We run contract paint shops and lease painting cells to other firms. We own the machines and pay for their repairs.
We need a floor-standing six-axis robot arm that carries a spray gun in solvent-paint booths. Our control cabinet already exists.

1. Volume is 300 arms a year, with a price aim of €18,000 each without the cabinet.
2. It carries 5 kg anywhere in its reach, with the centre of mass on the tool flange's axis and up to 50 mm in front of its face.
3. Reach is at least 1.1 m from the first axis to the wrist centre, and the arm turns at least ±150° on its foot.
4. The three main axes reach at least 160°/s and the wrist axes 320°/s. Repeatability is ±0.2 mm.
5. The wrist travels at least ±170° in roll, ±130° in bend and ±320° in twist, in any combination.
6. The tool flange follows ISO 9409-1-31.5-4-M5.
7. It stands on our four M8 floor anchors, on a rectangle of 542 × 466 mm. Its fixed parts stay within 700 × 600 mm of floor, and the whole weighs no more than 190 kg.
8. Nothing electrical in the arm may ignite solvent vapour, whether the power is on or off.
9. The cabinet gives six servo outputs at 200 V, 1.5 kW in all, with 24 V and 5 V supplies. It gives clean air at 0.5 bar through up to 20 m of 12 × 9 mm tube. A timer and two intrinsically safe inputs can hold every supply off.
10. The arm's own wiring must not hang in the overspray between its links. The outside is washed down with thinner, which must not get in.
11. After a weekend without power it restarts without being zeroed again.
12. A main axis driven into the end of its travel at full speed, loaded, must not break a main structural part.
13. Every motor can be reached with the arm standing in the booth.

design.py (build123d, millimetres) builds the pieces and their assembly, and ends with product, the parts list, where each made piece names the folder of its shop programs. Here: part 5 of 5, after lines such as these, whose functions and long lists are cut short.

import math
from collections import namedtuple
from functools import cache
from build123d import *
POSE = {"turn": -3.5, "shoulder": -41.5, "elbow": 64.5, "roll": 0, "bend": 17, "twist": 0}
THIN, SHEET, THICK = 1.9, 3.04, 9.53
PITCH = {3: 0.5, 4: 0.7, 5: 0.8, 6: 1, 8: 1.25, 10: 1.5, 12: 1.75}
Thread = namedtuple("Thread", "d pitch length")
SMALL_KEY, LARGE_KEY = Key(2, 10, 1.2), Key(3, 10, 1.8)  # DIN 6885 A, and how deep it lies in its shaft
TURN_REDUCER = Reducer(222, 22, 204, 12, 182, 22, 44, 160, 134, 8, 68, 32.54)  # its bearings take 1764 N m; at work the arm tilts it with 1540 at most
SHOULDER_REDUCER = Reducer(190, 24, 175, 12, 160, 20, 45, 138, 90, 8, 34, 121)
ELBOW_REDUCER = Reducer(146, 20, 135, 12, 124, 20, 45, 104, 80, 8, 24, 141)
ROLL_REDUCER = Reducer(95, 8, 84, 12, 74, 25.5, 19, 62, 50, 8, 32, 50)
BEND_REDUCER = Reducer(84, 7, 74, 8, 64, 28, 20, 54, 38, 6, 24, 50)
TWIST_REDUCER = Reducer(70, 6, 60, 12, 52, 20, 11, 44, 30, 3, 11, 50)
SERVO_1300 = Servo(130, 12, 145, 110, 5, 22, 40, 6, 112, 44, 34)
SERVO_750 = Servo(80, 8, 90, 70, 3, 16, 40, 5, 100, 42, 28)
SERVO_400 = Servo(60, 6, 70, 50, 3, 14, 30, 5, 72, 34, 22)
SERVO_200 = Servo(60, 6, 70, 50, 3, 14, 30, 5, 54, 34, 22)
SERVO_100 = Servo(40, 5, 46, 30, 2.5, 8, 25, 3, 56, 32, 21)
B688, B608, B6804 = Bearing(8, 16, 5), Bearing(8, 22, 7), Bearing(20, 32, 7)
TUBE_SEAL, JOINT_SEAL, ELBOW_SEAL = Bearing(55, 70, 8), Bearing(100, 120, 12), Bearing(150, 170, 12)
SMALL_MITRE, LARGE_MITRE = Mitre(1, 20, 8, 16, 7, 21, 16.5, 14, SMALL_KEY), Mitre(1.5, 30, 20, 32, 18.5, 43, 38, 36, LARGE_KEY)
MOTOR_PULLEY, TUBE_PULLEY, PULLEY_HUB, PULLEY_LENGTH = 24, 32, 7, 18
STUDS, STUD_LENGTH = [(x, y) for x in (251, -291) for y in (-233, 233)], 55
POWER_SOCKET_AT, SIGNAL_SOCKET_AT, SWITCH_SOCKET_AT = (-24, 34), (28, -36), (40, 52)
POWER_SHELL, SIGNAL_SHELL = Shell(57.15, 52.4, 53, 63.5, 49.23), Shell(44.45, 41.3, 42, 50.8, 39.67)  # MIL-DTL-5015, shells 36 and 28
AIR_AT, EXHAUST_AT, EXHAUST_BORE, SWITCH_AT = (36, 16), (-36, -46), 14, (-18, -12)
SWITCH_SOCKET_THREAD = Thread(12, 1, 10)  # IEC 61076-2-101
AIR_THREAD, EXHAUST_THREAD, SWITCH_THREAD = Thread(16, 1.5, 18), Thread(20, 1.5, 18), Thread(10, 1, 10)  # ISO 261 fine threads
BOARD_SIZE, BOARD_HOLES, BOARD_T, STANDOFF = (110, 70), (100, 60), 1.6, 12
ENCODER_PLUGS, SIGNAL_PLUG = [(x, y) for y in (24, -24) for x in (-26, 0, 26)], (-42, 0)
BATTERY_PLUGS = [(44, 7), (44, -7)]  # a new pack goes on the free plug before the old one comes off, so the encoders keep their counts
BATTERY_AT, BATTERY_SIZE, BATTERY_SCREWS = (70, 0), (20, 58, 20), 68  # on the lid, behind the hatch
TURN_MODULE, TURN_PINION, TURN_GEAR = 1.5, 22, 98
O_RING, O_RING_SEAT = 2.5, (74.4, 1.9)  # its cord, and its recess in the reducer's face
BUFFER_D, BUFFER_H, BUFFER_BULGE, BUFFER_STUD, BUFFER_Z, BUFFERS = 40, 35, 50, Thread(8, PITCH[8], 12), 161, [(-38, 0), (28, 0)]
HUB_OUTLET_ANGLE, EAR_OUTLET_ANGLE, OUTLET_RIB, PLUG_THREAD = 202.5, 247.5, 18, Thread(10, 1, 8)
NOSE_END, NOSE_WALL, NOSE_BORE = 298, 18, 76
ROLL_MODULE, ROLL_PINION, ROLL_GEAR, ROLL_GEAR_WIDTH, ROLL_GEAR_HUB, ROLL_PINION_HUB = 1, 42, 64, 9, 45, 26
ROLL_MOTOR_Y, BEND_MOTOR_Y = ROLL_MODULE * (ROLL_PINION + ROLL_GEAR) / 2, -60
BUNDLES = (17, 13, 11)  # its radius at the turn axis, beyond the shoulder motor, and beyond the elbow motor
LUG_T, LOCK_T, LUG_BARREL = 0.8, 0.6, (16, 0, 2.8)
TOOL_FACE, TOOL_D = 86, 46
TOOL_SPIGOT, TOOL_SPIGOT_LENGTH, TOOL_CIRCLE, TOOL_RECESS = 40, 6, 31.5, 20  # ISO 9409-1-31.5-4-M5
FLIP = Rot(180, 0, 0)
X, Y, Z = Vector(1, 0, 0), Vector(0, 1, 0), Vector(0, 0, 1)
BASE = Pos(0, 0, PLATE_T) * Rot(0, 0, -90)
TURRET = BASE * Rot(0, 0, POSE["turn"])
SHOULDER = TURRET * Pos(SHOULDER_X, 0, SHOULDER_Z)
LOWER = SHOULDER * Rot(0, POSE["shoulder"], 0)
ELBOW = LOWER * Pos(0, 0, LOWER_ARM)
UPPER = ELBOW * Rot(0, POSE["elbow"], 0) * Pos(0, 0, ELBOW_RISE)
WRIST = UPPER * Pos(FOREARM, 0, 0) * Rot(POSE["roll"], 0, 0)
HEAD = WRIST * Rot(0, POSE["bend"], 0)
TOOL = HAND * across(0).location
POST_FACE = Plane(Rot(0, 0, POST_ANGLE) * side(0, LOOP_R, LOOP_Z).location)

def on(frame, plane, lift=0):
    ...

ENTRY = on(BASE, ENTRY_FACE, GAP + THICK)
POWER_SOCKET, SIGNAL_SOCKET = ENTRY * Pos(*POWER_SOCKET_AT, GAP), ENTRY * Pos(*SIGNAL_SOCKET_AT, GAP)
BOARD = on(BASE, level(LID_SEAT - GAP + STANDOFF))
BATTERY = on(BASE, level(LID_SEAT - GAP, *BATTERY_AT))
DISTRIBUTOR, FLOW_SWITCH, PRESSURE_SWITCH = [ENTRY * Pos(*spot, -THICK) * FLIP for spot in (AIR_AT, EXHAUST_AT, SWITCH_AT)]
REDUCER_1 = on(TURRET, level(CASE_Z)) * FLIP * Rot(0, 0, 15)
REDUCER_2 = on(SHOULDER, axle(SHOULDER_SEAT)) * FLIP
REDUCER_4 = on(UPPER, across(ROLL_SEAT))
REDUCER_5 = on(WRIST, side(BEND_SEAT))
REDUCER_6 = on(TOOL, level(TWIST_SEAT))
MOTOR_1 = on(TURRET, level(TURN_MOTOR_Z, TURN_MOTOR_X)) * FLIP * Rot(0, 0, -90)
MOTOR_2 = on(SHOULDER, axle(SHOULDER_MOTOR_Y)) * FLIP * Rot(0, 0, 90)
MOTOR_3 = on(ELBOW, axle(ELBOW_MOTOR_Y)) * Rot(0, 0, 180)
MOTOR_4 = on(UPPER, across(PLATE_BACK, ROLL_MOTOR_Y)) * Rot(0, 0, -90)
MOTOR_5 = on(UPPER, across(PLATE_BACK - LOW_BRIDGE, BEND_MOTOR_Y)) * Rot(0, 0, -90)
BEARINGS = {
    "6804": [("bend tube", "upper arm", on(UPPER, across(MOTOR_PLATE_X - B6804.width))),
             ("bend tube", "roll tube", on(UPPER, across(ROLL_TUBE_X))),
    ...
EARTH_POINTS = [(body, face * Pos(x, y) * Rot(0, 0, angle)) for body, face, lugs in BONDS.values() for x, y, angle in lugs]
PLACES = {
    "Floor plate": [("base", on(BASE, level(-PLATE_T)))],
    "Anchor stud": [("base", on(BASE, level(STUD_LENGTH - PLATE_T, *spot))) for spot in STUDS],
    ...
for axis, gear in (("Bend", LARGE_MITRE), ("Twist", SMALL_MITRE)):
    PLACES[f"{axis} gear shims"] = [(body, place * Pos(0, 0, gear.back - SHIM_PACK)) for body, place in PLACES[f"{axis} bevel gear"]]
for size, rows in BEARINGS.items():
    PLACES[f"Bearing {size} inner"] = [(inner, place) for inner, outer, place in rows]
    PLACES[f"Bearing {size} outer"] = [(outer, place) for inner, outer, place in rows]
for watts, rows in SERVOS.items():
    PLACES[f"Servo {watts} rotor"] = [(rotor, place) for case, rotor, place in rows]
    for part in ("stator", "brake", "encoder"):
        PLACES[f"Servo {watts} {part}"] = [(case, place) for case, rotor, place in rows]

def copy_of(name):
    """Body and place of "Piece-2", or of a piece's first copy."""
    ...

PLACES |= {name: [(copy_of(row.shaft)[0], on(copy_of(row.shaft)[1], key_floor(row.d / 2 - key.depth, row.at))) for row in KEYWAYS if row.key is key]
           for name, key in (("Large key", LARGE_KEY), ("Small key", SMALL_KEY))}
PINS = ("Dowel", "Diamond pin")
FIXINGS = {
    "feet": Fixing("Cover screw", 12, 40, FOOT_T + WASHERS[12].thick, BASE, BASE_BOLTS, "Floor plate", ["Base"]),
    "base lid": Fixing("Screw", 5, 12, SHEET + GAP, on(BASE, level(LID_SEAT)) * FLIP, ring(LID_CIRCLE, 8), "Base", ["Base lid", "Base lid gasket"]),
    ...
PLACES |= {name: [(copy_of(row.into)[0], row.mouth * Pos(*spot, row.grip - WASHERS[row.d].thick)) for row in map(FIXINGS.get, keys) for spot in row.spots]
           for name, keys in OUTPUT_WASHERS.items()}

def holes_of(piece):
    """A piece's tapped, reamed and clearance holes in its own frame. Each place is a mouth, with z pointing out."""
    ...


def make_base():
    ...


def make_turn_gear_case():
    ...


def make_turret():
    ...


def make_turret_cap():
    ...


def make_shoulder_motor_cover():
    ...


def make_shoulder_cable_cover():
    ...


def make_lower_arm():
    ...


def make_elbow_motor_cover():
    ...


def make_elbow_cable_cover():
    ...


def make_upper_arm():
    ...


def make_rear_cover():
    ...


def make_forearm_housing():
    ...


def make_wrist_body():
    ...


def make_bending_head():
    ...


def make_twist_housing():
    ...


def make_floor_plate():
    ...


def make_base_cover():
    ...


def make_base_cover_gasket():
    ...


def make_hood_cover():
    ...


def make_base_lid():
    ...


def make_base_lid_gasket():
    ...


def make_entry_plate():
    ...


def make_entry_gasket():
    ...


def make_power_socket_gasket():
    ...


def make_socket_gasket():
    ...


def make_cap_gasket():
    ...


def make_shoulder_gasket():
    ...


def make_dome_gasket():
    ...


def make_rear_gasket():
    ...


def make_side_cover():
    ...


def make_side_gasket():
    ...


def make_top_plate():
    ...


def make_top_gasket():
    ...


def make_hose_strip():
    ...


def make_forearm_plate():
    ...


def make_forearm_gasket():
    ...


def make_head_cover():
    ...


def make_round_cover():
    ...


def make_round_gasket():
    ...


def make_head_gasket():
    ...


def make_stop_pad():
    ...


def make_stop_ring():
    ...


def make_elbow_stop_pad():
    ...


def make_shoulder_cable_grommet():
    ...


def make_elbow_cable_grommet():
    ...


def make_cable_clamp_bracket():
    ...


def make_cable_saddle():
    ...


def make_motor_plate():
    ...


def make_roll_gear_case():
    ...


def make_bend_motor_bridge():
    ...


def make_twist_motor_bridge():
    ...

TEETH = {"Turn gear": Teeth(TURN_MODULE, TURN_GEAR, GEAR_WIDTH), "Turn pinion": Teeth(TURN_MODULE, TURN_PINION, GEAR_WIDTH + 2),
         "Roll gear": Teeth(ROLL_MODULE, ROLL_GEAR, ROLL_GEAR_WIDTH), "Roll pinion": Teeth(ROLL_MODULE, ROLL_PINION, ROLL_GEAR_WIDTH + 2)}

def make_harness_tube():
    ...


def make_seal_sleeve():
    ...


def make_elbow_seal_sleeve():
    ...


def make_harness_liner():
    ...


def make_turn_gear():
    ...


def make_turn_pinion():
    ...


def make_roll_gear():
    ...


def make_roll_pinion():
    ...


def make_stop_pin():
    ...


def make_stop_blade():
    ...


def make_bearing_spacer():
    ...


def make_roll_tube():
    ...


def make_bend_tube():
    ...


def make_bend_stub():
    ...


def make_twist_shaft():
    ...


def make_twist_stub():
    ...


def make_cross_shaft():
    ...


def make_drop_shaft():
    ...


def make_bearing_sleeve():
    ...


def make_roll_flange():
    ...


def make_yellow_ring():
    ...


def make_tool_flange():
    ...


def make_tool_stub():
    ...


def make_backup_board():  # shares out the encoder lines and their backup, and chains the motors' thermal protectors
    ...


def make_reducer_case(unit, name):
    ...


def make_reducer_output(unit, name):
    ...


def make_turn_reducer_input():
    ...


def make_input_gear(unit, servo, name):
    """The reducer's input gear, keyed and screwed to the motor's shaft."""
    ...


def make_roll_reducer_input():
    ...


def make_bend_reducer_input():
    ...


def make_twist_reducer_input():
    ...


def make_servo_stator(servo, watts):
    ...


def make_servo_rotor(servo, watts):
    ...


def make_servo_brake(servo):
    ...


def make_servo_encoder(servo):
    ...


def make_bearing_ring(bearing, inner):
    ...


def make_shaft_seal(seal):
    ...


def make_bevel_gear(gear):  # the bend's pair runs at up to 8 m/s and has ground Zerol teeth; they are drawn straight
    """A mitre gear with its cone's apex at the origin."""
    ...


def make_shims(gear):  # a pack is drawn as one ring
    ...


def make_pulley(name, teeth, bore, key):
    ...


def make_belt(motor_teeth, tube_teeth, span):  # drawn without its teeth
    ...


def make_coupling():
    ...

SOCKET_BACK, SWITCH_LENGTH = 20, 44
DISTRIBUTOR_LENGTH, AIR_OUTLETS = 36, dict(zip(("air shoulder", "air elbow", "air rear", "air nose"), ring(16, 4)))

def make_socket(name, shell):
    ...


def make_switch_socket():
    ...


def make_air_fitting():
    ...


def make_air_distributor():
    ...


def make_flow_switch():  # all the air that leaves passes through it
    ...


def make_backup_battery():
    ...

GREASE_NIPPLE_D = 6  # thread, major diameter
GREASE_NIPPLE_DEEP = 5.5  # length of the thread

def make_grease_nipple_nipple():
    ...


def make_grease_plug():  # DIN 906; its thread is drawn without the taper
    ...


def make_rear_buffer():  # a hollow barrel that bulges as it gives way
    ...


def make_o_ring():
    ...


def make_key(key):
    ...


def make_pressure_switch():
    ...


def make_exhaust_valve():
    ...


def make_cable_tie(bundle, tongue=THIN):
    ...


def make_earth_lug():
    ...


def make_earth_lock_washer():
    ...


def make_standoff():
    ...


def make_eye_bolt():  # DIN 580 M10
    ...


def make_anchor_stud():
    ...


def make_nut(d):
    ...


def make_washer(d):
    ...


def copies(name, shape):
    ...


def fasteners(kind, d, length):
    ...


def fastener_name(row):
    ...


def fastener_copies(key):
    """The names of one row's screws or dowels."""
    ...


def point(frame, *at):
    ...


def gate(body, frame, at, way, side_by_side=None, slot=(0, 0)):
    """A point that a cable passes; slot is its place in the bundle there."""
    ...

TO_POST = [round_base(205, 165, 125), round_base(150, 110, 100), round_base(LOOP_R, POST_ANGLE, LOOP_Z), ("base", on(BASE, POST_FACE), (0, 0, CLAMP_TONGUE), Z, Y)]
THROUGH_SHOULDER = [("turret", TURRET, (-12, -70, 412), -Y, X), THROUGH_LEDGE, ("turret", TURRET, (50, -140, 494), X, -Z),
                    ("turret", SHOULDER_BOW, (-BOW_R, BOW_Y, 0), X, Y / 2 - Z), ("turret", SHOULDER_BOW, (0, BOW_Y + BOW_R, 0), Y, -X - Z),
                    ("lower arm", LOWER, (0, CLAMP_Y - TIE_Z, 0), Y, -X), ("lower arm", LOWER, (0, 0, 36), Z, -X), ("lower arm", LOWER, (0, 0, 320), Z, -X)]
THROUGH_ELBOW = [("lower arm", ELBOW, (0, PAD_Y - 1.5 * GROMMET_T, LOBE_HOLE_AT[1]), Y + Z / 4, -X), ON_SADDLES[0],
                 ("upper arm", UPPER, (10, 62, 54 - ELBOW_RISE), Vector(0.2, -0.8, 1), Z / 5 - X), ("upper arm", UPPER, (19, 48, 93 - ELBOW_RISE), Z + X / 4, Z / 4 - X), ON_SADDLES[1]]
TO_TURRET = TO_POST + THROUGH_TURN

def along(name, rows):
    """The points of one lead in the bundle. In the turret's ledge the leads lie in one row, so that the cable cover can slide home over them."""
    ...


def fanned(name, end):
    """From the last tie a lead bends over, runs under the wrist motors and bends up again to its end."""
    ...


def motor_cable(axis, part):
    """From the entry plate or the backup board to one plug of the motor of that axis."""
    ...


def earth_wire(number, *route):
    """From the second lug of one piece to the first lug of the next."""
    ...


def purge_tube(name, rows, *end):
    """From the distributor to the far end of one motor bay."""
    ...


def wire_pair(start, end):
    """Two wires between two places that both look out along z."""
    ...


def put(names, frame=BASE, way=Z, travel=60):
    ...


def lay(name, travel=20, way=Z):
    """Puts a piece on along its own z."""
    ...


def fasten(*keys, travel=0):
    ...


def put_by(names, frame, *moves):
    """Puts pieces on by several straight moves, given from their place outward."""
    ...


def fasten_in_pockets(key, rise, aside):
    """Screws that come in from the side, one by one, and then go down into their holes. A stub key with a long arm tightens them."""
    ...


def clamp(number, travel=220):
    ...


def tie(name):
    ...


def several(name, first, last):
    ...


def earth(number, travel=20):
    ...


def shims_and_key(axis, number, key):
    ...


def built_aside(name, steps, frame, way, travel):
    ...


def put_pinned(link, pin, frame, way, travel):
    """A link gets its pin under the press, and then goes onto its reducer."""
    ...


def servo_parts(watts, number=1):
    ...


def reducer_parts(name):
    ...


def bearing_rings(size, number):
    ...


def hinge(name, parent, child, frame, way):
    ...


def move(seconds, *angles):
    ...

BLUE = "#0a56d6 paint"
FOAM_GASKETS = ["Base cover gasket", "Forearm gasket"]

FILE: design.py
MADE = {
    ("aluminium A356", BLUE): ["Base", "Turret", "Turret cap", "Shoulder motor cover", "Shoulder cable cover", "Lower arm", "Elbow motor cover", "Elbow cable cover",
                               "Upper arm", "Rear cover", "Forearm housing", "Wrist body", "Bending head", "Twist housing"],
    ("aluminium A356", "aluminium"): ["Turn gear case"],
    ("mild steel S235", BLUE): ["Floor plate"],
    ("aluminium 5052-H32", BLUE): ["Base cover", "Hood cover", "Base lid", "Entry plate", "Side cover", "Top plate", "Hose strip", "Forearm plate", "Head cover", "Round cover"],
    ("rubber FKM", "#0a3f9e rubber"): [name for name in PLACES if name.endswith("gasket") and name not in FOAM_GASKETS],
    ("foam", "#0a3f9e rubber"): FOAM_GASKETS,
    ("rubber FKM", "black rubber"): ["Shoulder cable grommet", "Elbow cable grommet"],
    ("rubber", "black rubber"): ["Stop pad", "Stop ring", "Elbow stop pad"],
    ("structural steel S355", "steel"): ["Stop blade"],
    ("aluminium 5052-H32", "aluminium"): ["Cable clamp bracket", "Cable saddle"],
    ("acetal (POM)", "white plastic"): ["Harness liner"],
    ("aluminium 6061-T6", BLUE): ["Roll flange"],
    ("aluminium 6061-T6", "aluminium"): ["Motor plate", "Roll gear case", "Bend motor bridge", "Twist motor bridge", "Roll tube", "Bearing sleeve"],
    ("alloy steel 42CrMo4", "steel"): [*TEETH, "Stop pin"],
    ("steel C45", "steel"): ["Harness tube", "Bearing spacer", "Bend tube", "Bend stub", "Twist shaft", "Twist stub", "Cross shaft", "Drop shaft"],
    ("steel C45", "#d9b41c paint"): ["Yellow ring"],
    ("stainless steel 303", "stainless steel"): ["Tool flange", "Tool stub"],
    ("stainless steel 304", "stainless steel"): ["Seal sleeve", "Elbow seal sleeve"],
    ("FR4", "green plastic"): ["Backup board"],
}
REDUCERS_SOLD = {
    "Turn": ("hollow cycloidal reducer 50C with main bearings and seals, 32.54 to 1, 490 N m", 7300, 6500, 800),
    "Shoulder": ("cycloidal reducer 40E with main bearings and seals, 121 to 1, 412 N m", 4700, 4400, 190),
    "Elbow": ("cycloidal reducer 20E with main bearings and seals, 141 to 1, 167 N m", 2500, 2100, 80),
    "Roll": ("strain wave reducer, hollow unit 20 with keyed input, 50 to 1, 25 N m, bore 24", 938, 276, 150),
    "Bend": ("strain wave reducer, hollow unit 17 with long shouldered input 20 and 3 mm keyway, 50 to 1, 16 N m, bore 14", 680, 200, 90),
    "Twist": ("strain wave reducer, unit 14 with shouldered input shaft 8 and 2 mm keyway, 50 to 1, 5.4 N m", 390, 105, 35),
}
SERVO_GRAMS = {1300: (4300, 1500, 1300, 300), 750: (1750, 600, 600, 120), 400: (900, 300, 400, 80), 200: (650, 230, 400, 80), 100: (330, 100, 200, 50)}


def thread(place, d, pitch, depth, male=False):
    return {"male": male, "d": d, "pitch": pitch, "from": point(place, 0, 0, 0), "to": point(place, 0, 0, -depth)}


def bought(name, sold_as, material, finish, grams, stud=None):
    threads = [thread(place, hole.d, hole.pitch, hole.depth) for hole in holes_of(name) if hole.kind == "tap" for place in hole.places]
    threads += [thread(Pos(), *stud, male=True)] if stud else []
    return {name: {"bought": sold_as, "material": material, "finish": finish, "grams": grams} | ({"threads": threads} if threads else {})}

def parts_list():
    pieces = {name: {"folder": name.lower().replace(" ", "_"), "material": material, "finish": finish} for (material, finish), names in MADE.items() for name in names}
    for name, (sold_as, *grams) in REDUCERS_SOLD.items():
        for part, mass in zip(("case", "output", "input"), grams):
            pieces |= bought(f"{name} reducer {part}", sold_as, "alloy steel", "#d9b41c paint" if (name, part) == ("Twist", "case") else "grey steel", mass)
    for watts, grams in SERVO_GRAMS.items():
        for part, finish, mass in zip(("stator", "rotor", "brake", "encoder"), ("black paint", "steel", "dark grey paint", "#a01818 plastic"), grams):
            pieces |= bought(f"Servo {watts} {part}", f"AC servo motor 200 V {watts} W, 3000 to 5000 rpm, with key, oil seal, 24 V spring brake, absolute encoder and thermal protector", "steel", finish, mass)
    for size in BEARINGS:
        pieces |= {f"Bearing {size} {part}": {"bought": f"BEARING {size}"} for part in ("inner", "outer")}
    for row in [
        ("Bend bevel gear", "Zerol mitre gear, one of a ground pair, module 1.5, 30 teeth, finished to order: bore 20 H7 with special keyway 3 P9 x 1.5", "steel C45", "blackened steel", 105),
        ("Twist bevel gear", "mitre gear, module 1, 20 teeth, bore 8 with 2 mm keyway, hardened", "steel C45", "blackened steel", 17),
        ("Bend gear shims", "pack of precision shim rings 20 x 23, 1 thick in all", "spring steel", "steel", 0.8),
        ("Twist gear shims", "pack of precision shim rings 8 x 10, 1 thick in all", "spring steel", "steel", 0.2),
        ("Motor pulley", "timing pulley HTD 3M, 24 teeth, 9 wide, bore 8 with 3 mm keyway", "aluminium", "aluminium", 14),
        ("Tube pulley", "timing pulley HTD 3M, 32 teeth, 9 wide, finished to order: bore 20 H7 with special keyway 3 P9 x 1.5", "aluminium", "aluminium", 16),
        ("Belt", "timing belt HTD 204-3M-9, endless", "rubber", "black rubber", 4),
        ("Small key", "parallel key DIN6885 A 2 x 2 x 10, steel C45", "steel C45", "steel", 0.3),
        ("Large key", "parallel key DIN6885 A 3 x 3 x 10, steel C45", "steel C45", "steel", 0.7),
        ("Rear buffer", "elastomer profile damper 40 x 35, stroke 16, 130 J at 12 kN, stud M8 x 12", "rubber", "black rubber", 40, BUFFER_STUD),
        ("Grease nipple", "grease nipple M6, DIN 71412 A, straight", "zinc steel", "zinc steel", 3.1, Thread(GREASE_NIPPLE_D, PITCH[GREASE_NIPPLE_D], GREASE_NIPPLE_DEEP)),
        ("Grease plug", "taper screw plug DIN906 M10x1", "steel", "zinc steel", 3.5, PLUG_THREAD),
        ("Coupling", "bellows coupling 20 x 24, bores 8 and 8 with keyways of 3 and 2 mm, 1.5 N m", "aluminium", "aluminium", 14),
        ("Tube seal", "rotary shaft seal 55 x 70 x 8, type A, FKM", "rubber FKM", "black rubber", 18),
        ("Joint seal", "rotary shaft seal 100 x 120 x 12, type AS with dust lip, greased, FKM", "rubber FKM", "black rubber", 55),
        ("Elbow seal", "rotary shaft seal 150 x 170 x 12, type AS with dust lip, greased, FKM", "rubber FKM", "black rubber", 80),
        ("Power socket", "sealed flange connector MIL-DTL-5015 36-7, 47 pins: 7 of size 12 for 23 A and 40 of size 16 for 13 A, 500 V", "aluminium", "grey steel", 170),
        ("Signal socket", "sealed flange connector MIL-DTL-5015 28-16, 20 pins, 500 V 13 A", "aluminium", "grey steel", 100),
        ("Switch socket", "sealed panel connector M12x1, 4 pins, 30 V 2 A", "brass", "nickel", 18, SWITCH_SOCKET_THREAD),
        ("Air fitting", "push-in pneumatic fitting M16x1.5 with long thread, 12 mm tube, 10 bar", "brass", "nickel", 68, AIR_THREAD),
        ("Air distributor", "push-in pneumatic distributor, female M16x1.5 to two 6 mm and two 4 mm tubes, 10 bar", "aluminium", "aluminium", 35),
        ("Exhaust valve", "purge relief valve with spark arrestor M20x1.5, opens at 300 Pa", "brass", "brass", 110, EXHAUST_THREAD),
        ("Flow switch", "air flow switch Ex ia, female M20x1.5, closes at 60 l/min, 24 V 0.1 A", "brass", "brass", 140),
        ("Backup battery", "potted lithium battery pack Ex ia, ER14505 3.6 V with fuse and current limiting resistor, leads with plug", "ABS", "black plastic", 38),
        ("Long cable tie", "cable tie 4.8 x 200", "PA6", "white plastic", 1.2),
        ("Short cable tie", "cable tie 4.8 x 160", "PA6", "white plastic", 1),
        ("Elbow cable tie", "cable tie 4.8 x 120", "PA6", "white plastic", 0.8),
        ("Earth lug", "crimp ring lug DIN46234 M5, 2.5 mm2", "copper", "tin", 1.5),
        ("Earth lock washer", "toothed lock washer DIN6797 A 5.3", "spring steel", "zinc steel", 0.3),
        ("Pressure switch", "differential pressure switch Ex ia M10x1, closes at 50 Pa, 24 V 0.1 A", "brass", "brass", 60, SWITCH_THREAD),
        ("Standoff", "hexagon standoff M3 x 12 + 3, male and female", "brass", "brass", 2, Thread(3, PITCH[3], 3)),
        ("Eye bolt", "eye bolt DIN580 M10, 230 kg", "steel", BLUE, 110, Thread(10, PITCH[10], 17)),
    ]:
        pieces |= bought(*row)
    for name in ("Belt", "Long cable tie", "Short cable tie", "Elbow cable tie"):
        pieces[name]["flexible"] = True
    for name, sold_as in (("Anchor stud", f"ROD M8x{STUD_LENGTH}"), ("Anchor nut", "ISO4032 M8"), ("Base washer", "ISO7089 M12")):
        pieces[name] = {"bought": sold_as, "finish": BLUE}
    for name, sold_as in (("Output washer M10", "ISO7089 M10"), ("Output washer M8", "ISO7089 M8"), ("Motor washer", "ISO7089 M5")):
        pieces[name] = {"bought": sold_as, "finish": "blackened steel"}
    pieces["Tube O ring"] = {"bought": f"ORING {TURN_REDUCER.shaft}x{O_RING}"}
    standards = {"Screw": ("ISO4762 M", "blackened steel"), "Cover screw": ("ISO4762 M", BLUE), "Button screw": ("ISO7380 M", BLUE),
                 "Sunk screw": ("ISO10642 M", BLUE), "Set screw": ("ISO4026 M", "blackened steel"), "Dowel": ("ISO2338 ", "steel"),
                 "Diamond pin": ("diamond locating pin, hardened steel, shank m6, head g6, ", "steel")}
    for row in FIXINGS.values():
        standard, finish = standards[row.kind]
        pieces[fastener_name(row)] = {"bought": f"{standard}{row.d}x{row.length}", "finish": finish}
    return pieces


def bodies():
    found = {}
    for name, rows in PLACES.items():
        for number, (body, place) in enumerate(rows, 1):
            found.setdefault(body, []).append(f"{name}-{number}")
    for key, row in FIXINGS.items():
        found[copy_of(row.into)[0]] += fastener_copies(key)
    return found


if __name__ == "__main__":
    assembly = Compound(children=[
        *copies("Floor plate", make_floor_plate()),  # Floor plate
        *copies("Anchor stud", make_anchor_stud()),  # Anchor stud
        *copies("Anchor nut", make_nut(8)),  # Anchor nut
        *copies("Base washer", make_washer(12)),  # Base washer
        *copies("Base", make_base()),  # Base
        *copies("Base cover", make_base_cover()),  # Base cover
        *copies("Base cover gasket", make_base_cover_gasket()),  # Base cover gasket
        *copies("Hood cover", make_hood_cover()),  # Hood cover
        *copies("Base lid", make_base_lid()),  # Base lid
        *copies("Base lid gasket", make_base_lid_gasket()),  # Base lid gasket
        *copies("Entry plate", make_entry_plate()),  # Entry plate
        *copies("Entry gasket", make_entry_gasket()),  # Entry gasket
        *copies("Power socket", make_socket("Power socket", POWER_SHELL)),  # Power socket
        *copies("Signal socket", make_socket("Signal socket", SIGNAL_SHELL)),  # Signal socket
        *copies("Power socket gasket", make_power_socket_gasket()),  # Power socket gasket
        *copies("Socket gasket", make_socket_gasket()),  # Socket gasket
        *copies("Air fitting", make_air_fitting()),  # Air fitting
        *copies("Exhaust valve", make_exhaust_valve()),  # Exhaust valve
        *copies("Pressure switch", make_pressure_switch()),  # Pressure switch
        *copies("Flow switch", make_flow_switch()),  # Flow switch
        *copies("Air distributor", make_air_distributor()),  # Air distributor
        *copies("Switch socket", make_switch_socket()),  # Switch socket
        *copies("Backup battery", make_backup_battery()),  # Backup battery
        *copies("Backup board", make_backup_board()),  # Backup board
        *copies("Standoff", make_standoff()),  # Standoff
        *copies("Cable clamp bracket", make_cable_clamp_bracket()),  # Cable clamp bracket
        *copies("Long cable tie", make_cable_tie(BUNDLES[0])),  # Long cable tie
        *copies("Short cable tie", make_cable_tie(BUNDLES[1])),  # Short cable tie
        *copies("Cable saddle", make_cable_saddle()),  # Cable saddle
        *copies("Elbow cable tie", make_cable_tie(BUNDLES[2], SHEET)),  # Elbow cable tie
        *copies("Earth lock washer", make_earth_lock_washer()),  # Earth lock washer
        *copies("Earth lug", make_earth_lug()),  # Earth lug
        *copies("Shoulder cable grommet", make_shoulder_cable_grommet()),  # Shoulder cable grommet
        *copies("Elbow cable grommet", make_elbow_cable_grommet()),  # Elbow cable grommet
        *copies("Harness tube", make_harness_tube()),  # Harness tube
        *copies("Tube O ring", make_o_ring()),  # Tube O ring
        *copies("Output washer M10", make_washer(10)),  # Output washer M10
        *copies("Output washer M8", make_washer(8)),  # Output washer M8
        *copies("Grease nipple", make_grease_nipple_nipple()),  # Grease nipple
        *copies("Grease plug", make_grease_plug()),  # Grease plug
        *copies("Turn reducer output", make_reducer_output(TURN_REDUCER, "Turn")),  # Turn reducer output
        *copies("Turn reducer case", make_reducer_case(TURN_REDUCER, "Turn")),  # Turn reducer case
        *copies("Turn reducer input", make_turn_reducer_input()),  # Turn reducer input
        *copies("Turn gear", make_turn_gear()),  # Turn gear
        *copies("Turn pinion", make_turn_pinion()),  # Turn pinion
        *copies("Turn gear case", make_turn_gear_case()),  # Turn gear case
        *copies("Tube seal", make_shaft_seal(TUBE_SEAL)),  # Tube seal
        *copies("Turret", make_turret()),  # Turret
        *copies("Turret cap", make_turret_cap()),  # Turret cap
        *copies("Cap gasket", make_cap_gasket()),  # Cap gasket
        *copies("Eye bolt", make_eye_bolt()),  # Eye bolt
        *copies("Stop pad", make_stop_pad()),  # Stop pad
        *copies("Stop pin", make_stop_pin()),  # Stop pin
        *copies("Stop blade", make_stop_blade()),  # Stop blade
        *copies("Stop ring", make_stop_ring()),  # Stop ring
        *copies("Rear buffer", make_rear_buffer()),  # Rear buffer
        *copies("Elbow stop pad", make_elbow_stop_pad()),  # Elbow stop pad
        *copies("Shoulder motor cover", make_shoulder_motor_cover()),  # Shoulder motor cover
        *copies("Shoulder gasket", make_shoulder_gasket()),  # Shoulder gasket
        *copies("Shoulder cable cover", make_shoulder_cable_cover()),  # Shoulder cable cover
        *copies("Seal sleeve", make_seal_sleeve()),  # Seal sleeve
        *copies("Joint seal", make_shaft_seal(JOINT_SEAL)),  # Joint seal
        *copies("Shoulder reducer case", make_reducer_case(SHOULDER_REDUCER, "Shoulder")),  # Shoulder reducer case
        *copies("Shoulder reducer output", make_reducer_output(SHOULDER_REDUCER, "Shoulder")),  # Shoulder reducer output
        *copies("Shoulder reducer input", make_input_gear(SHOULDER_REDUCER, SERVO_1300, "Shoulder")),  # Shoulder reducer input
        *copies("Lower arm", make_lower_arm()),  # Lower arm
        *copies("Elbow motor cover", make_elbow_motor_cover()),  # Elbow motor cover
        *copies("Dome gasket", make_dome_gasket()),  # Dome gasket
        *copies("Elbow cable cover", make_elbow_cable_cover()),  # Elbow cable cover
        *copies("Elbow seal sleeve", make_elbow_seal_sleeve()),  # Elbow seal sleeve
        *copies("Harness liner", make_harness_liner()),  # Harness liner
        *copies("Elbow seal", make_shaft_seal(ELBOW_SEAL)),  # Elbow seal
        *copies("Elbow reducer case", make_reducer_case(ELBOW_REDUCER, "Elbow")),  # Elbow reducer case
        *copies("Elbow reducer output", make_reducer_output(ELBOW_REDUCER, "Elbow")),  # Elbow reducer output
        *copies("Elbow reducer input", make_input_gear(ELBOW_REDUCER, SERVO_400, "Elbow")),  # Elbow reducer input
        *copies("Upper arm", make_upper_arm()),  # Upper arm
        *copies("Rear cover", make_rear_cover()),  # Rear cover
        *copies("Rear gasket", make_rear_gasket()),  # Rear gasket
        *copies("Side cover", make_side_cover()),  # Side cover
        *copies("Side gasket", make_side_gasket()),  # Side gasket
        *copies("Top plate", make_top_plate()),  # Top plate
        *copies("Top gasket", make_top_gasket()),  # Top gasket
        *copies("Hose strip", make_hose_strip()),  # Hose strip
        *copies("Forearm housing", make_forearm_housing()),  # Forearm housing
        *copies("Forearm plate", make_forearm_plate()),  # Forearm plate
        *copies("Forearm gasket", make_forearm_gasket()),  # Forearm gasket
        *copies("Motor plate", make_motor_plate()),  # Motor plate
        *copies("Bend motor bridge", make_bend_motor_bridge()),  # Bend motor bridge
        *copies("Twist motor bridge", make_twist_motor_bridge()),  # Twist motor bridge
        *copies("Motor washer", make_washer(5)),  # Motor washer
        *copies("Roll pinion", make_roll_pinion()),  # Roll pinion
        *copies("Roll gear", make_roll_gear()),  # Roll gear
        *copies("Roll gear case", make_roll_gear_case()),  # Roll gear case
        *copies("Bearing spacer", make_bearing_spacer()),  # Bearing spacer
        *copies("Large key", make_key(LARGE_KEY)),  # Large key
        *copies("Small key", make_key(SMALL_KEY)),  # Small key
        *copies("Roll tube", make_roll_tube()),  # Roll tube
        *copies("Roll reducer case", make_reducer_case(ROLL_REDUCER, "Roll")),  # Roll reducer case
        *copies("Roll reducer output", make_reducer_output(ROLL_REDUCER, "Roll")),  # Roll reducer output
        *copies("Roll reducer input", make_roll_reducer_input()),  # Roll reducer input
        *copies("Motor pulley", make_pulley("Motor pulley", MOTOR_PULLEY, SERVO_100.shaft, SERVO_100.key)),  # Motor pulley
        *copies("Tube pulley", make_pulley("Tube pulley", TUBE_PULLEY, B6804.bore, LARGE_KEY.width)),  # Tube pulley
        *copies("Belt", make_belt(MOTOR_PULLEY, TUBE_PULLEY, -BEND_MOTOR_Y)),  # Belt
        *copies("Bend tube", make_bend_tube()),  # Bend tube
        *copies("Bend stub", make_bend_stub()),  # Bend stub
        *copies("Coupling", make_coupling()),  # Coupling
        *copies("Twist shaft", make_twist_shaft()),  # Twist shaft
        *copies("Twist stub", make_twist_stub()),  # Twist stub
        *copies("Roll flange", make_roll_flange()),  # Roll flange
        *copies("Wrist body", make_wrist_body()),  # Wrist body
        *copies("Bend bevel gear", make_bevel_gear(LARGE_MITRE)),  # Bend bevel gear
        *copies("Twist bevel gear", make_bevel_gear(SMALL_MITRE)),  # Twist bevel gear
        *copies("Bend gear shims", make_shims(LARGE_MITRE)),  # Bend gear shims
        *copies("Twist gear shims", make_shims(SMALL_MITRE)),  # Twist gear shims
        *copies("Bend reducer case", make_reducer_case(BEND_REDUCER, "Bend")),  # Bend reducer case
        *copies("Bend reducer output", make_reducer_output(BEND_REDUCER, "Bend")),  # Bend reducer output
        *copies("Bend reducer input", make_bend_reducer_input()),  # Bend reducer input
        *copies("Cross shaft", make_cross_shaft()),  # Cross shaft
        *copies("Bending head", make_bending_head()),  # Bending head
        *copies("Bearing sleeve", make_bearing_sleeve()),  # Bearing sleeve
        *copies("Drop shaft", make_drop_shaft()),  # Drop shaft
        *copies("Twist housing", make_twist_housing()),  # Twist housing
        *copies("Head cover", make_head_cover()),  # Head cover
        *copies("Head gasket", make_head_gasket()),  # Head gasket
        *copies("Round cover", make_round_cover()),  # Round cover
        *copies("Round gasket", make_round_gasket()),  # Round gasket
        *copies("Yellow ring", make_yellow_ring()),  # Yellow ring
        *copies("Twist reducer case", make_reducer_case(TWIST_REDUCER, "Twist")),  # Twist reducer case
        *copies("Twist reducer output", make_reducer_output(TWIST_REDUCER, "Twist")),  # Twist reducer output
        *copies("Twist reducer input", make_twist_reducer_input()),  # Twist reducer input
        *copies("Tool flange", make_tool_flange()),  # Tool flange
        *copies("Tool stub", make_tool_stub()),  # Tool stub
        *copies("Bearing 6804 inner", make_bearing_ring(B6804, inner=True)),  # Bearing 6804 inner
        *copies("Bearing 6804 outer", make_bearing_ring(B6804, inner=False)),  # Bearing 6804 outer
        *copies("Bearing 688 inner", make_bearing_ring(B688, inner=True)),  # Bearing 688 inner
        *copies("Bearing 688 outer", make_bearing_ring(B688, inner=False)),  # Bearing 688 outer
        *copies("Bearing 608 inner", make_bearing_ring(B608, inner=True)),  # Bearing 608 inner
        *copies("Bearing 608 outer", make_bearing_ring(B608, inner=False)),  # Bearing 608 outer
        *copies("Servo 750 rotor", make_servo_rotor(SERVO_750, 750)),  # Servo 750 rotor
        *copies("Servo 750 stator", make_servo_stator(SERVO_750, 750)),  # Servo 750 stator
        *copies("Servo 750 brake", make_servo_brake(SERVO_750)),  # Servo 750 brake
        *copies("Servo 750 encoder", make_servo_encoder(SERVO_750)),  # Servo 750 encoder
        *copies("Servo 1300 rotor", make_servo_rotor(SERVO_1300, 1300)),  # Servo 1300 rotor
        *copies("Servo 1300 stator", make_servo_stator(SERVO_1300, 1300)),  # Servo 1300 stator
        *copies("Servo 1300 brake", make_servo_brake(SERVO_1300)),  # Servo 1300 brake
        *copies("Servo 1300 encoder", make_servo_encoder(SERVO_1300)),  # Servo 1300 encoder
        *copies("Servo 400 rotor", make_servo_rotor(SERVO_400, 400)),  # Servo 400 rotor
        *copies("Servo 400 stator", make_servo_stator(SERVO_400, 400)),  # Servo 400 stator
        *copies("Servo 400 brake", make_servo_brake(SERVO_400)),  # Servo 400 brake
        *copies("Servo 400 encoder", make_servo_encoder(SERVO_400)),  # Servo 400 encoder
        *copies("Servo 200 rotor", make_servo_rotor(SERVO_200, 200)),  # Servo 200 rotor
        *copies("Servo 200 stator", make_servo_stator(SERVO_200, 200)),  # Servo 200 stator
        *copies("Servo 200 brake", make_servo_brake(SERVO_200)),  # Servo 200 brake
        *copies("Servo 200 encoder", make_servo_encoder(SERVO_200)),  # Servo 200 encoder
        *copies("Servo 100 rotor", make_servo_rotor(SERVO_100, 100)),  # Servo 100 rotor
        *copies("Servo 100 stator", make_servo_stator(SERVO_100, 100)),  # Servo 100 stator
        *copies("Servo 100 brake", make_servo_brake(SERVO_100)),  # Servo 100 brake
        *copies("Servo 100 encoder", make_servo_encoder(SERVO_100)),  # Servo 100 encoder
        *fasteners("Button screw", 4, 10),  # Button screw M4x10
        *fasteners("Button screw", 5, 8),  # Button screw M5x8
        *fasteners("Button screw", 5, 12),  # Button screw M5x12
        *fasteners("Button screw", 6, 8),  # Button screw M6x8
        *fasteners("Button screw", 6, 12),  # Button screw M6x12
        *fasteners("Cover screw", 4, 10),  # Cover screw M4x10
        *fasteners("Cover screw", 5, 16),  # Cover screw M5x16
        *fasteners("Cover screw", 5, 20),  # Cover screw M5x20
        *fasteners("Cover screw", 5, 30),  # Cover screw M5x30
        *fasteners("Cover screw", 6, 16),  # Cover screw M6x16
        *fasteners("Cover screw", 6, 20),  # Cover screw M6x20
        *fasteners("Cover screw", 12, 40),  # Cover screw M12x40
        *fasteners("Diamond pin", 5, 10),  # Diamond pin 5x10
        *fasteners("Diamond pin", 6, 12),  # Diamond pin 6x12
        *fasteners("Dowel", 5, 10),  # Dowel 5x10
        *fasteners("Dowel", 5, 16),  # Dowel 5x16
        *fasteners("Dowel", 6, 12),  # Dowel 6x12
        *fasteners("Screw", 3, 6),  # Screw M3x6
        *fasteners("Screw", 3, 8),  # Screw M3x8
        *fasteners("Screw", 3, 12),  # Screw M3x12
        *fasteners("Screw", 3, 16),  # Screw M3x16
        *fasteners("Screw", 4, 8),  # Screw M4x8
        *fasteners("Screw", 4, 10),  # Screw M4x10
        *fasteners("Screw", 4, 12),  # Screw M4x12
        *fasteners("Screw", 4, 16),  # Screw M4x16
        *fasteners("Screw", 4, 25),  # Screw M4x25
        *fasteners("Screw", 4, 35),  # Screw M4x35
        *fasteners("Screw", 5, 8),  # Screw M5x8
        *fasteners("Screw", 5, 12),  # Screw M5x12
        *fasteners("Screw", 5, 16),  # Screw M5x16
        *fasteners("Screw", 5, 20),  # Screw M5x20
        *fasteners("Screw", 6, 8),  # Screw M6x8
        *fasteners("Screw", 6, 20),  # Screw M6x20
        *fasteners("Screw", 6, 30),  # Screw M6x30
        *fasteners("Screw", 8, 25),  # Screw M8x25
        *fasteners("Screw", 8, 30),  # Screw M8x30
        *fasteners("Screw", 8, 40),  # Screw M8x40
        *fasteners("Screw", 10, 35),  # Screw M10x35
        *fasteners("Set screw", 3, 4),  # Set screw M3x4
        *fasteners("Set screw", 4, 6),  # Set screw M4x6
        *fasteners("Set screw", 6, 8),  # Set screw M6x8
        *fasteners("Sunk screw", 4, 12),  # Sunk screw M4x12
    ])

    # The pieces that each bearing's inner and outer ring are pressed to. One bearing locates each shaft; the other's outer ring floats.
    bearing_seats = {"6804": [["Bend tube"], ["Bend tube", "Roll tube"], ["Bend stub", "Roll flange"]],
                     "688": [["Twist shaft"], ["Twist stub", "Bend stub"], ["Cross shaft", "Bend reducer input"], ["Drop shaft", "Bearing sleeve"], ["Drop shaft"]],
                     "608": [["Cross shaft"]]}
    ties = several("Long cable tie", 1, 2) + ["Short cable tie-1"]
    product = {
        "name": "Six-axis spray-painting robot",
        "yearly": 300,
        "pieces": parts_list(),
        "bodies": bodies(),
        "joins": [
            # Bearing seats are light presses, secured with retaining compound
            *[[part, f"{piece}-1", "press"] for size, rows in bearing_seats.items() for k, pair in enumerate(rows, 1) for part, piece in zip(bearing_rings(size, k), pair)],
            *[[dowel, f"{row.into}-1", "press"] for key, row in FIXINGS.items() if row.kind in PINS for dowel in fastener_copies(key)],
            ["Tube seal-1", "Turn gear case-1", "press"], ["Joint seal-1", "Lower arm-1", "press"], ["Elbow seal-1", "Upper arm-1", "press"],
            ["Seal sleeve-1", "Shoulder cable cover-1", "press"], ["Elbow seal sleeve-1", "Elbow cable cover-1", "press"], ["Harness liner-1", "Elbow seal sleeve-1", "snap"],
            ["Bend stub-1", "Bend tube-1", "press"], ["Twist stub-1", "Twist shaft-1", "press"],  # with retaining compound too
            ["Shoulder cable grommet-1", "Turret-1", "press"], ["Elbow cable grommet-1", "Lower arm-1", "press"],
            ["Stop pin-1", "Turn gear case-1", "press"], ["Stop ring-1", "Stop pin-1", "press"], ["Stop pad-1", "Turret-1", "glue"],
            *[[pad, "Lower arm-1", "glue"] for pad in several("Elbow stop pad", 1, 2)],
            *[[name, f"Cable clamp bracket-{k}", "tie"] for k, name in enumerate(ties, 1)],
            *[[f"Elbow cable tie-{k}", f"Cable saddle-{k}", "tie"] for k in (1, 2)],
        ],
        # The controller ends each range, and keeps the wrist off the robot's own links. Padded hard stops lie past both ends of the three main axes.
        "joints": [
            hinge("turn", "base", "turret", REDUCER_1, -Z),
            hinge("shoulder", "turret", "lower arm", REDUCER_2, -Z),
            hinge("elbow", "lower arm", "upper arm", ELBOW, Y),
            hinge("roll", "upper arm", "wrist", REDUCER_4, Z),
            hinge("bend", "wrist", "head", REDUCER_5, -Z),
            hinge("twist", "head", "flange", REDUCER_6, Z),
            hinge("turn input", "turret", "turn input", REDUCER_1, -Z),
            hinge("turn rotor", "turret", "turn rotor", MOTOR_1, -Z),
            hinge("shoulder rotor", "turret", "shoulder rotor", MOTOR_2, -Z),
            hinge("elbow rotor", "lower arm", "elbow rotor", MOTOR_3, Z),
            hinge("roll tube", "upper arm", "roll tube", REDUCER_4, Z),
            hinge("roll rotor", "upper arm", "roll rotor", MOTOR_4, Z),
            hinge("bend input", "wrist", "bend input", REDUCER_5, -Z),
            hinge("bend tube", "wrist", "bend tube", BEARINGS["6804"][2][2], Z),
            hinge("bend rotor", "upper arm", "bend rotor", MOTOR_5, Z),
            hinge("twist input", "head", "twist input", REDUCER_6, Z),
            hinge("drop shaft", "head", "drop shaft", BEARINGS["688"][3][2], Z),
            hinge("cross shaft", "head", "cross shaft", BEARINGS["608"][0][2], Z),
            hinge("twist shaft", "wrist", "twist shaft", BEARINGS["688"][1][2], Z),
        ],
        "couples": [
            *[{"follows": follower, "drive": name.lower(), "ratio": ratio, "between": [f"{name} reducer input-1", f"{name} reducer output-1"], "unit": True}
              for name, follower, ratio in (("Turn", "turn input", -TURN_REDUCER.ratio), ("Shoulder", "shoulder rotor", SHOULDER_REDUCER.ratio),
                                            ("Elbow", "elbow rotor", ELBOW_REDUCER.ratio), ("Roll", "roll tube", -ROLL_REDUCER.ratio),
                                            ("Bend", "bend input", -BEND_REDUCER.ratio), ("Twist", "twist input", -TWIST_REDUCER.ratio))],
            {"follows": "turn rotor", "drive": "turn input", "ratio": -TURN_GEAR / TURN_PINION, "between": ["Turn pinion-1", "Turn gear-1"]},
            {"follows": "roll rotor", "drive": "roll tube", "ratio": -ROLL_GEAR / ROLL_PINION, "between": ["Roll pinion-1", "Roll gear-1"]},
            {"follows": "bend tube", "drive": "bend input", "ratio": -1, "between": ["Bend bevel gear-1", "Bend bevel gear-2"]},
            # The bend motor turns with the roll as well, by 32 / 24 of it
            {"follows": "bend rotor", "drive": "bend tube", "between": ["Motor pulley-1", "Tube pulley-1"], "belt": "Belt-1"},
            {"follows": "drop shaft", "drive": "twist input", "ratio": -1, "between": ["Twist bevel gear-5", "Twist bevel gear-6"]},
            {"follows": "cross shaft", "drive": "drop shaft", "ratio": 1, "between": ["Twist bevel gear-3", "Twist bevel gear-4"]},
            # This pair lies across the bend axis, so the twist shaft turns with the bend as well, one to one
            {"follows": "twist shaft", "drive": "cross shaft", "ratio": -1, "between": ["Twist bevel gear-1", "Twist bevel gear-2"]},
        ],
        # Torques are the lesser of the reducer's rating and the motor's after the gearing's losses.
        "drives": [
            {"joint": "turn", "by": servo_parts(750)[:2], "rated": 265, "peak": 660, "speed": 185, "brake": True},
            {"joint": "shoulder", "by": servo_parts(1300)[:2], "rated": 400, "peak": 1020, "speed": 185, "brake": True},
            {"joint": "elbow", "by": servo_parts(400)[:2], "rated": 143, "peak": 410, "speed": 185, "brake": True},
            {"joint": "roll", "by": servo_parts(200)[:2], "rated": 25, "peak": 56, "speed": 360, "brake": True},
            {"joint": "bend", "by": servo_parts(100, 1)[:2], "rated": 14.8, "peak": 34, "speed": 410, "brake": True, "with": "roll"},
            {"joint": "twist", "by": servo_parts(100, 2)[:2], "rated": 5.4, "peak": 18, "speed": 500, "brake": True, "with": "roll"},  # and with the bend
        ],
        # The spray gun and its paint hoses are the user's, and run outside the arm.
        "tools": [{"on": "Tool flange-1", "at": point(TOOL, 0, 0, TOOL_FACE), "payload_kg": 5}],

        # The cabinet (left out) holds the mains breaker, the fuses of each rail, the six amplifiers, the brake relays, the stop buttons, the two contactors that these open,
        # and the purge unit: a 0.5 bar regulator, its valve, a timer and two intrinsically safe inputs. A 12 x 9 tube of up to 20 m brings the air to the robot:
        # 135 l a minute through 2 m and 100 through 20 m, against the flow switch's 60. The 200 V, 24 V and 5 V rails are released only after
        # both switches have been closed for 10 minutes (600 l, over six changes of the 90 l inside), and are cut when either opens.
        # Rail           Source                  Current                                  Way
        # 200 V 3-phase  amplifier 1             peak 13 A                                power socket, screened 9 mm cable of 4 x 1.5 mm2 to the stator's plug
        # 200 V 3-phase  amplifier 2             8.6 A, peak 22 A                         power socket, screened 10.5 mm cable of 4 x 2.5 mm2
        # 200 V 3-phase  amplifiers 3 to 6       peak 8.5, 5.8, 2.9 and 2.9 A             power socket, a screened 7.5 mm cable of 4 x 0.75 mm2 each
        # 24 V brakes    brake relays 1 to 6     0.4, 0.5, 0.3, 0.3, 0.25 and 0.25 A      one more pair in each of those cables
        # 5 V encoders   amplifiers' logic       6 x 0.15 A                               signal socket, 8 mm cable, backup board, one 5.5 mm cable to each encoder
        # 24 V thermal   stop circuit's input    0.02 A                                   signal socket, backup board, the six protectors in series, a pair in each encoder cable
        # 3.6 V backup   Ex ia battery pack      6 x 20 uA                                two wires, one of the backup board's two plugs, diode, 1 k resistor, one core of each encoder cable
        # 8 V Ex ia      purge unit's inputs     2 x 8 mA                                 switch socket, two wires each to the pressure switch and the flow switch
        # Earth          cabinet                 fault current                            power socket, the motor cables' fourth cores, which bond each link with a motor a second
        #                                                                                 time, and 2.5 mm2 wires with a lug on each end, from the socket to the entry
        #                                                                                 plate, base, turn gear case, lower arm and motor plate in turn
        # The power socket's size 12 contacts take the 2.5 mm2 cores: the shoulder's three phases and earth, and the bonding wire (5 of 7).
        # Its size 16 contacts take the other 15 phases, 5 earth cores, 12 brake wires and 6 screens (38 of 40).
        "cables": [
            *[motor_cable(axis, part) for axis in range(1, 7) for part in ("stator", "encoder")],
            {"d": 8, "finish": "grey plastic", "through": [gate("base", SIGNAL_SOCKET, (0, 0, -SOCKET_BACK), -Z), gate("base", BASE, (-90, -30, 52), X + Y / 2),
                                                           gate("base", BOARD, (*SIGNAL_PLUG, BOARD_T), -Z)]},
            *wire_pair(PRESSURE_SWITCH * Pos(0, 0, SWITCH_LENGTH), ENTRY * Pos(*SWITCH_SOCKET_AT) * FLIP * Pos(0, 2, SWITCH_SOCKET_THREAD.length)),
            *wire_pair(FLOW_SWITCH * Pos(0, -16, SWITCH_LENGTH), ENTRY * Pos(*SWITCH_SOCKET_AT) * FLIP * Pos(0, -2, SWITCH_SOCKET_THREAD.length)),
            *wire_pair(BATTERY * Pos(0, 0, BATTERY_SIZE[2]), BOARD * Pos(*BATTERY_PLUGS[0], BOARD_T)),
            earth_wire(1, gate("base", POWER_SOCKET, (0, 0, -SOCKET_BACK), -Z), gate("base", ENTRY, (2, 16, -44), X - Y)),
            earth_wire(2, *along("earth", TO_POST[:2]), gate("base", on(BASE, POST_FACE), (50, -40, -12), Z)),
            earth_wire(3, *along("earth", TO_TURRET[3:]), gate("turret", TURRET, (45, -20, 400), X)),
            earth_wire(4, *along("earth", THROUGH_SHOULDER[:-2]), gate("lower arm", LOWER, (24, -6, 26), Z)),
            earth_wire(5, *along("earth", THROUGH_SHOULDER[-1:] + THROUGH_ELBOW), *fanned("earth", EARTH_POINTS[-1][1] * Pos(LUG_BARREL))),
            # Four tubes take clean air to the far ends of the motor bays, 54, 12, 42 and 12 l a minute after 10 m of supply; from there it flows back to the flow switch and the exhaust valve.
            purge_tube("air shoulder", [], ("turret", TURRET, (95, 132, 454), X), ("turret", SHOULDER, (-86, 180, -52), Y), ("turret", SHOULDER, (-72, 322, -40), Y)),
            purge_tube("air elbow", THROUGH_SHOULDER, ("lower arm", ELBOW, (20, -80, -134), -Y), ("lower arm", ELBOW, (24, -112, -96), Z), ("lower arm", ELBOW, (36, -172, -40), -Y)),
            purge_tube("air rear", THROUGH_SHOULDER + THROUGH_ELBOW, ("upper arm", UPPER, (8, 32, -54), -X - Y / 2), ("upper arm", UPPER, (-130, -35, -70), -X)),
            purge_tube("air nose", THROUGH_SHOULDER + THROUGH_ELBOW, ("upper arm", UPPER, (30, 28, -62), -Y), ("upper arm", UPPER, (56, 4, -62), X),
                       ("upper arm", UPPER, (240, 29, 0), X), ("upper arm", UPPER, (NOSE_END + 8, 29, 0), X)),
        ],
        # Every screw, plug and fitting goes in with sealing thread lock, and bolted faces without a gasket get liquid sealant
        # The harness is first tied into the loose elbow cable cover, with no plugs yet on its lower ends. Its upper ends go up to the wrist motors; the lower go down
        # the arm and through the loose shoulder cable cover. Each cover slides home on its dowels before the next tie is closed. Last the ends are pinned into
        # the sockets and plugs in the base.
        "order": [
            {"put": ["Base-1"]}, *fasten("turn dowel"),
            *built_aside("turret", [
                {"put": ["Turn gear case-1"]}, put("Tube seal"), put(fastener_copies("gear case dowel")), lay("Stop pin", 50), lay("Stop ring"),
                *built_aside("turn reducer", [{"put": reducer_parts("Turn")}, put("Turn gear"), *fasten("turn gear")], BASE, -Z, 110),
                *fasten("turn case"), put("Tube O ring", way=-Z), put("Harness tube", way=-Z, travel=130), *fasten("harness tube"),
                *built_aside("turn motor", [{"put": servo_parts(750)}, put("Turn pinion", way=-Z), *fasten("turn pinion")], BASE, Z, 60),
                *fasten("turn motor", "turn grease"), lay("Grease nipple-1"), *earth(5), *earth(6), *clamp(2),
                put("Turret", travel=260), *fasten("gear case", "tail dowels"), put("Stop pad", TURRET, X + Z / 4), lay("Rear buffer-1"), lay("Rear buffer-2"),
            ], BASE, Z, 80),
            put(several("Output washer M10", 1, 8), way=-Z, travel=220), *fasten("turn output", "turn drain"), *clamp(1), *earth(3, 220), *earth(4, 220),
            put_by("Stop blade", BASE, Z * -75, X * 200), *fasten("stop blade"),
            lay("Base lid gasket", way=-Z),
            *built_aside("lid", [{"put": ["Base lid-1"]}, put(several("Standoff", 1, 4)), put("Backup board"), *fasten(*[f"board {k}" for k in range(1, 5)]),
                                 put("Backup battery"), *fasten("battery")], BASE, -Z, 60),
            *fasten("base lid"),
            put("Floor plate", way=-Z), put(several("Base washer", 1, 4)), *fasten("feet"), put(several("Anchor stud", 1, 4)), put(several("Anchor nut", 1, 4)),
            lay("Grease nipple-2", 80), put(servo_parts(1300), TURRET, Y, 120), *fasten("shoulder motor", "fixture plugs"),
            put(reducer_parts("Shoulder"), TURRET, -Y, 320), *fasten("shoulder case", "shoulder input"),
            *put_pinned("Lower arm", "shoulder dowel", TURRET, -Y, 320),
            put(several("Output washer M10", 9, 16), LOWER, -Y, 130), *fasten("shoulder output"), lay("Grease plug-1", 10),
            *earth(7, 220), *earth(8, 220), *clamp(3), put("Joint seal-1", LOWER, -Y),
            lay("Grease nipple-3", 50), put(servo_parts(400), LOWER, -Y, 80), *fasten("elbow motor", "right hose bracket", "left hose bracket"),
            put(reducer_parts("Elbow"), LOWER, Y, 140), *fasten("elbow case", "elbow input", "lobe dowels"), put(several("Elbow stop pad", 1, 2), LOWER, Y),
            *put_pinned("Upper arm", "elbow dowel", LOWER, Y, 220),
            put(several("Output washer M8", 1, 8), LOWER, Y), *fasten("elbow output"), lay("Grease plug-2", 10), put("Elbow seal", LOWER, Y),
            *fasten("motor plate dowels"),
            *built_aside("wrist drives", [
                {"put": ["Bend tube-1"]}, put("Bend stub", UPPER, X),
                *built_aside("roll tube", [{"put": ["Roll tube-1"]}, put(bearing_rings(6804, 2), UPPER, -X), lay("Large key-1"), put("Roll gear", UPPER, -X),
                                           *fasten("roll gear")], UPPER, -X, 320),
                put("Bearing spacer", UPPER, -X), put(bearing_rings(6804, 1), UPPER, -X), lay("Large key-2"),
                *built_aside("twist shaft", [{"put": ["Twist shaft-1"]}, put("Twist stub", UPPER, X), put(bearing_rings(688, 1), UPPER, -X), lay("Small key-1")], UPPER, -X, 440),
                put(bearing_rings(688, 2), UPPER, X),
                *built_aside("motor plate", [{"put": ["Motor plate-1"]}, put("Twist motor bridge", UPPER, -X), *fasten("twist bridge"), *earth(9), lay("Cable saddle-2"),
                                             *fasten("saddle 2")], UPPER, -X, 100),
                put("Roll gear case", UPPER, X, 400), *fasten("roll gear case"),
                put_by("Tube pulley", UPPER, X * -35, Y * 100), *fasten("tube pulley"), put_by("Belt", UPPER, X * -36, Y * -100),
                *built_aside("bend motor", [{"put": ["Bend motor bridge-1"]}, put(servo_parts(100, 1), UPPER, -X), *fasten("bend motor"),
                                            put("Motor pulley", UPPER, X), *fasten("motor pulley")], UPPER, -X, 60),
                put(several("Motor washer", 5, 6), UPPER, X, 40), *fasten("bend bridge"), put("Coupling", UPPER, -X),
                put(servo_parts(100, 2), UPPER, -X), *fasten("twist motor", "coupling"),
                *built_aside("roll motor", [{"put": servo_parts(200)}, put("Roll pinion", UPPER, X), *fasten("roll pinion")], UPPER, -X, 220),
                put(several("Motor washer", 1, 4), UPPER, -X, 10), *fasten("roll motor"),
            ], UPPER, -X, 480),
            *fasten("motor plate", "forearm dowels"), put("Forearm housing", UPPER, X, 160), *fasten_in_pockets("forearm", 21, 80),
            put(reducer_parts("Roll"), UPPER, X, 160), *fasten("roll case"), *put_pinned("Roll flange", "roll dowel", UPPER, X, 100), *fasten("roll output", "wrist dowel"),
            put(bearing_rings(6804, 3), UPPER, X), *shims_and_key("Bend", 1, "Large key-3"), *shims_and_key("Twist", 1, "Small key-2"),
            put("Bend bevel gear-1", UPPER, X), put("Twist bevel gear-1", UPPER, X), *fasten("bend bevel 1", "twist bevel 1"),
            put("Wrist body", UPPER, X, 80), *fasten_in_pockets("wrist body", 18, 80), *fasten("wrist grease", "wrist drain"),
            *built_aside("bend unit", [
                {"put": reducer_parts("Bend")}, *shims_and_key("Bend", 2, "Large key-4"),
                *built_aside("cross shaft", [{"put": ["Cross shaft-1"]}, put(bearing_rings(688, 3), WRIST, Y)], WRIST, Y, 150),
                put(bearing_rings(608, 1), WRIST, -Y), *shims_and_key("Twist", 2, "Small key-3"), *shims_and_key("Twist", 3, "Small key-4"),
                put("Bend bevel gear-2", WRIST, Y), put("Twist bevel gear-2", WRIST, Y), put("Twist bevel gear-3", WRIST, -Y),
                *fasten("bend bevel 2", "twist bevel 2", "twist bevel 3"),
            ], WRIST, -Y, 80),
            *fasten("bend case"), *put_pinned("Bending head", "bend dowel", WRIST, -Y, 110), *fasten("bend output", "leg dowel"),
            *built_aside("drop shaft", [
                {"put": ["Drop shaft-1"]}, put(bearing_rings(688, 4), HEAD, Z), put("Bearing sleeve", HEAD, -Z, 110), put(bearing_rings(688, 5), HEAD, -Z),
                *shims_and_key("Twist", 4, "Small key-6"), *shims_and_key("Twist", 5, "Small key-5"),
                put("Twist bevel gear-4", HEAD, Z), put("Twist bevel gear-5", HEAD, -Z), *fasten("twist bevel 4", "twist bevel 5"),
            ], HEAD, -Z, 62),
            put("Twist housing", HEAD, -Z, 48), *fasten("leg", travel=110), put("Yellow ring", HEAD, X, 20), *fasten("yellow ring"),
            *built_aside("twist unit", [{"put": reducer_parts("Twist")}, *shims_and_key("Twist", 6, "Small key-7"), put("Twist bevel gear-6", HEAD, -X),
                                        *fasten("twist bevel 6")], HEAD, X, 70),
            *fasten("twist case"), lay("Tool flange"), *fasten("twist output", "tool dowel"), lay("Tool stub"), *fasten("tool"),
            lay("Head gasket"), lay("Head cover"), *fasten("head cover"), lay("Round gasket"), lay("Round cover"), *fasten("twist cover"),
            put("Elbow cable grommet", LOWER, Y),
            *built_aside("elbow cable cover", [{"put": ["Elbow cable cover-1"]}, put_by("Cable saddle-1", ELBOW, Y * -10, Z * 120, Y * -80), *fasten("saddle 1"),
                                               tie("Elbow cable tie-1"), lay("Elbow seal sleeve"), lay("Harness liner", 40)], LOWER, Y, 60),
            *fasten("lobe"), tie("Elbow cable tie-2"),
            tie(ties[2]), lay("Shoulder cable grommet"), {"group": "shoulder cable cover", "steps": [{"put": ["Shoulder cable cover-1"]}, lay("Seal sleeve-1")]},
            put_by("@shoulder cable cover", TURRET, Y * -14, Z * 60, Y * -120), *fasten_in_pockets("tail", 70, 200),
            tie(ties[1]), tie(ties[0]), lay("Entry gasket", 60),
            *built_aside("entry", [{"put": ["Entry plate-1"]}, put(["Power socket gasket", "Socket gasket"], ENTRY),
                                   put(["Power socket", "Signal socket", "Switch socket", "Air fitting", "Exhaust valve"], ENTRY),
                                   lay("Pressure switch"), lay("Flow switch"), lay("Air distributor"), *earth(1), *earth(2), *fasten("power socket", "signal socket")], ENTRY, Z, 80),
            *fasten("entry plate"),
            *[lay(name) for name in ("Forearm gasket", "Forearm plate", "Side gasket", "Side cover")],
            *[lay(f"{name}-2", way=-Z) for name in ("Forearm gasket", "Forearm plate", "Side gasket", "Side cover")],
            *fasten("right plate", "left plate", "right cover", "left cover", "flank screw"),
            lay("Top gasket"), lay("Top plate"), lay("Hose strip"), *fasten("top plate", "hose strip"),
            put("Rear gasket", UPPER, -X, 140), put("Rear cover", UPPER, -X, 140), *fasten("rear cover"),
            put("Dome gasket", LOWER, -Y, 120), put("Elbow motor cover", LOWER, -Y, 120), *fasten("dome"),
            put("Shoulder gasket", TURRET, Y, 160), put("Shoulder motor cover", TURRET, Y, 160), *fasten("shoulder cover"),
            lay("Cap gasket"), lay("Turret cap"), *fasten("cap", travel=60), put(several("Eye bolt", 1, 2)),
            put("Base cover gasket", way=X), put("Base cover", way=X), *fasten("base cover left", "base cover right"),
            lay("Hood cover", 8, -Z), *fasten("hood cover front", "hood cover rear"),
        ],
        "show": [move(1.5, -45, 20, -20, -50, 30, 90), move(1.4, 45, 20, -20, 50, 30, -90), move(0.6, 45, 42, -12, 110, -30, -200),
                 move(1.6, -45, 42, -12, -110, -30, 200), move(1.5, *POSE.values())],
        "stands": False,
        "mounted": ["Floor plate-1", *[f"Anchor stud-{k}" for k in range(1, 5)]],  # the studs' ends in the floor are left off
        "spec": {"grams": 156000,  # the robot's 110 kg and 46 kg of floor plate
                 "volts": 200, "watts": 1500, "mates": [["Tool flange-1", f"PCD {TOOL_CIRCLE}"]],
                 # The supply as far as the tubes, and the way back through the links from the farthest tube's end
                 "flows": [{"of": "air", "bar": 0.5, "in": point(ENTRY, *AIR_AT, 18), "out": point(DISTRIBUTOR, *AIR_OUTLETS["air rear"], DISTRIBUTOR_LENGTH - 4), "bore": 4},
                           {"of": "air", "bar": 0.003, "in": point(UPPER, -130, -35, -70), "out": point(ENTRY, *EXHAUST_AT, 26), "bore": 8}]},
    }
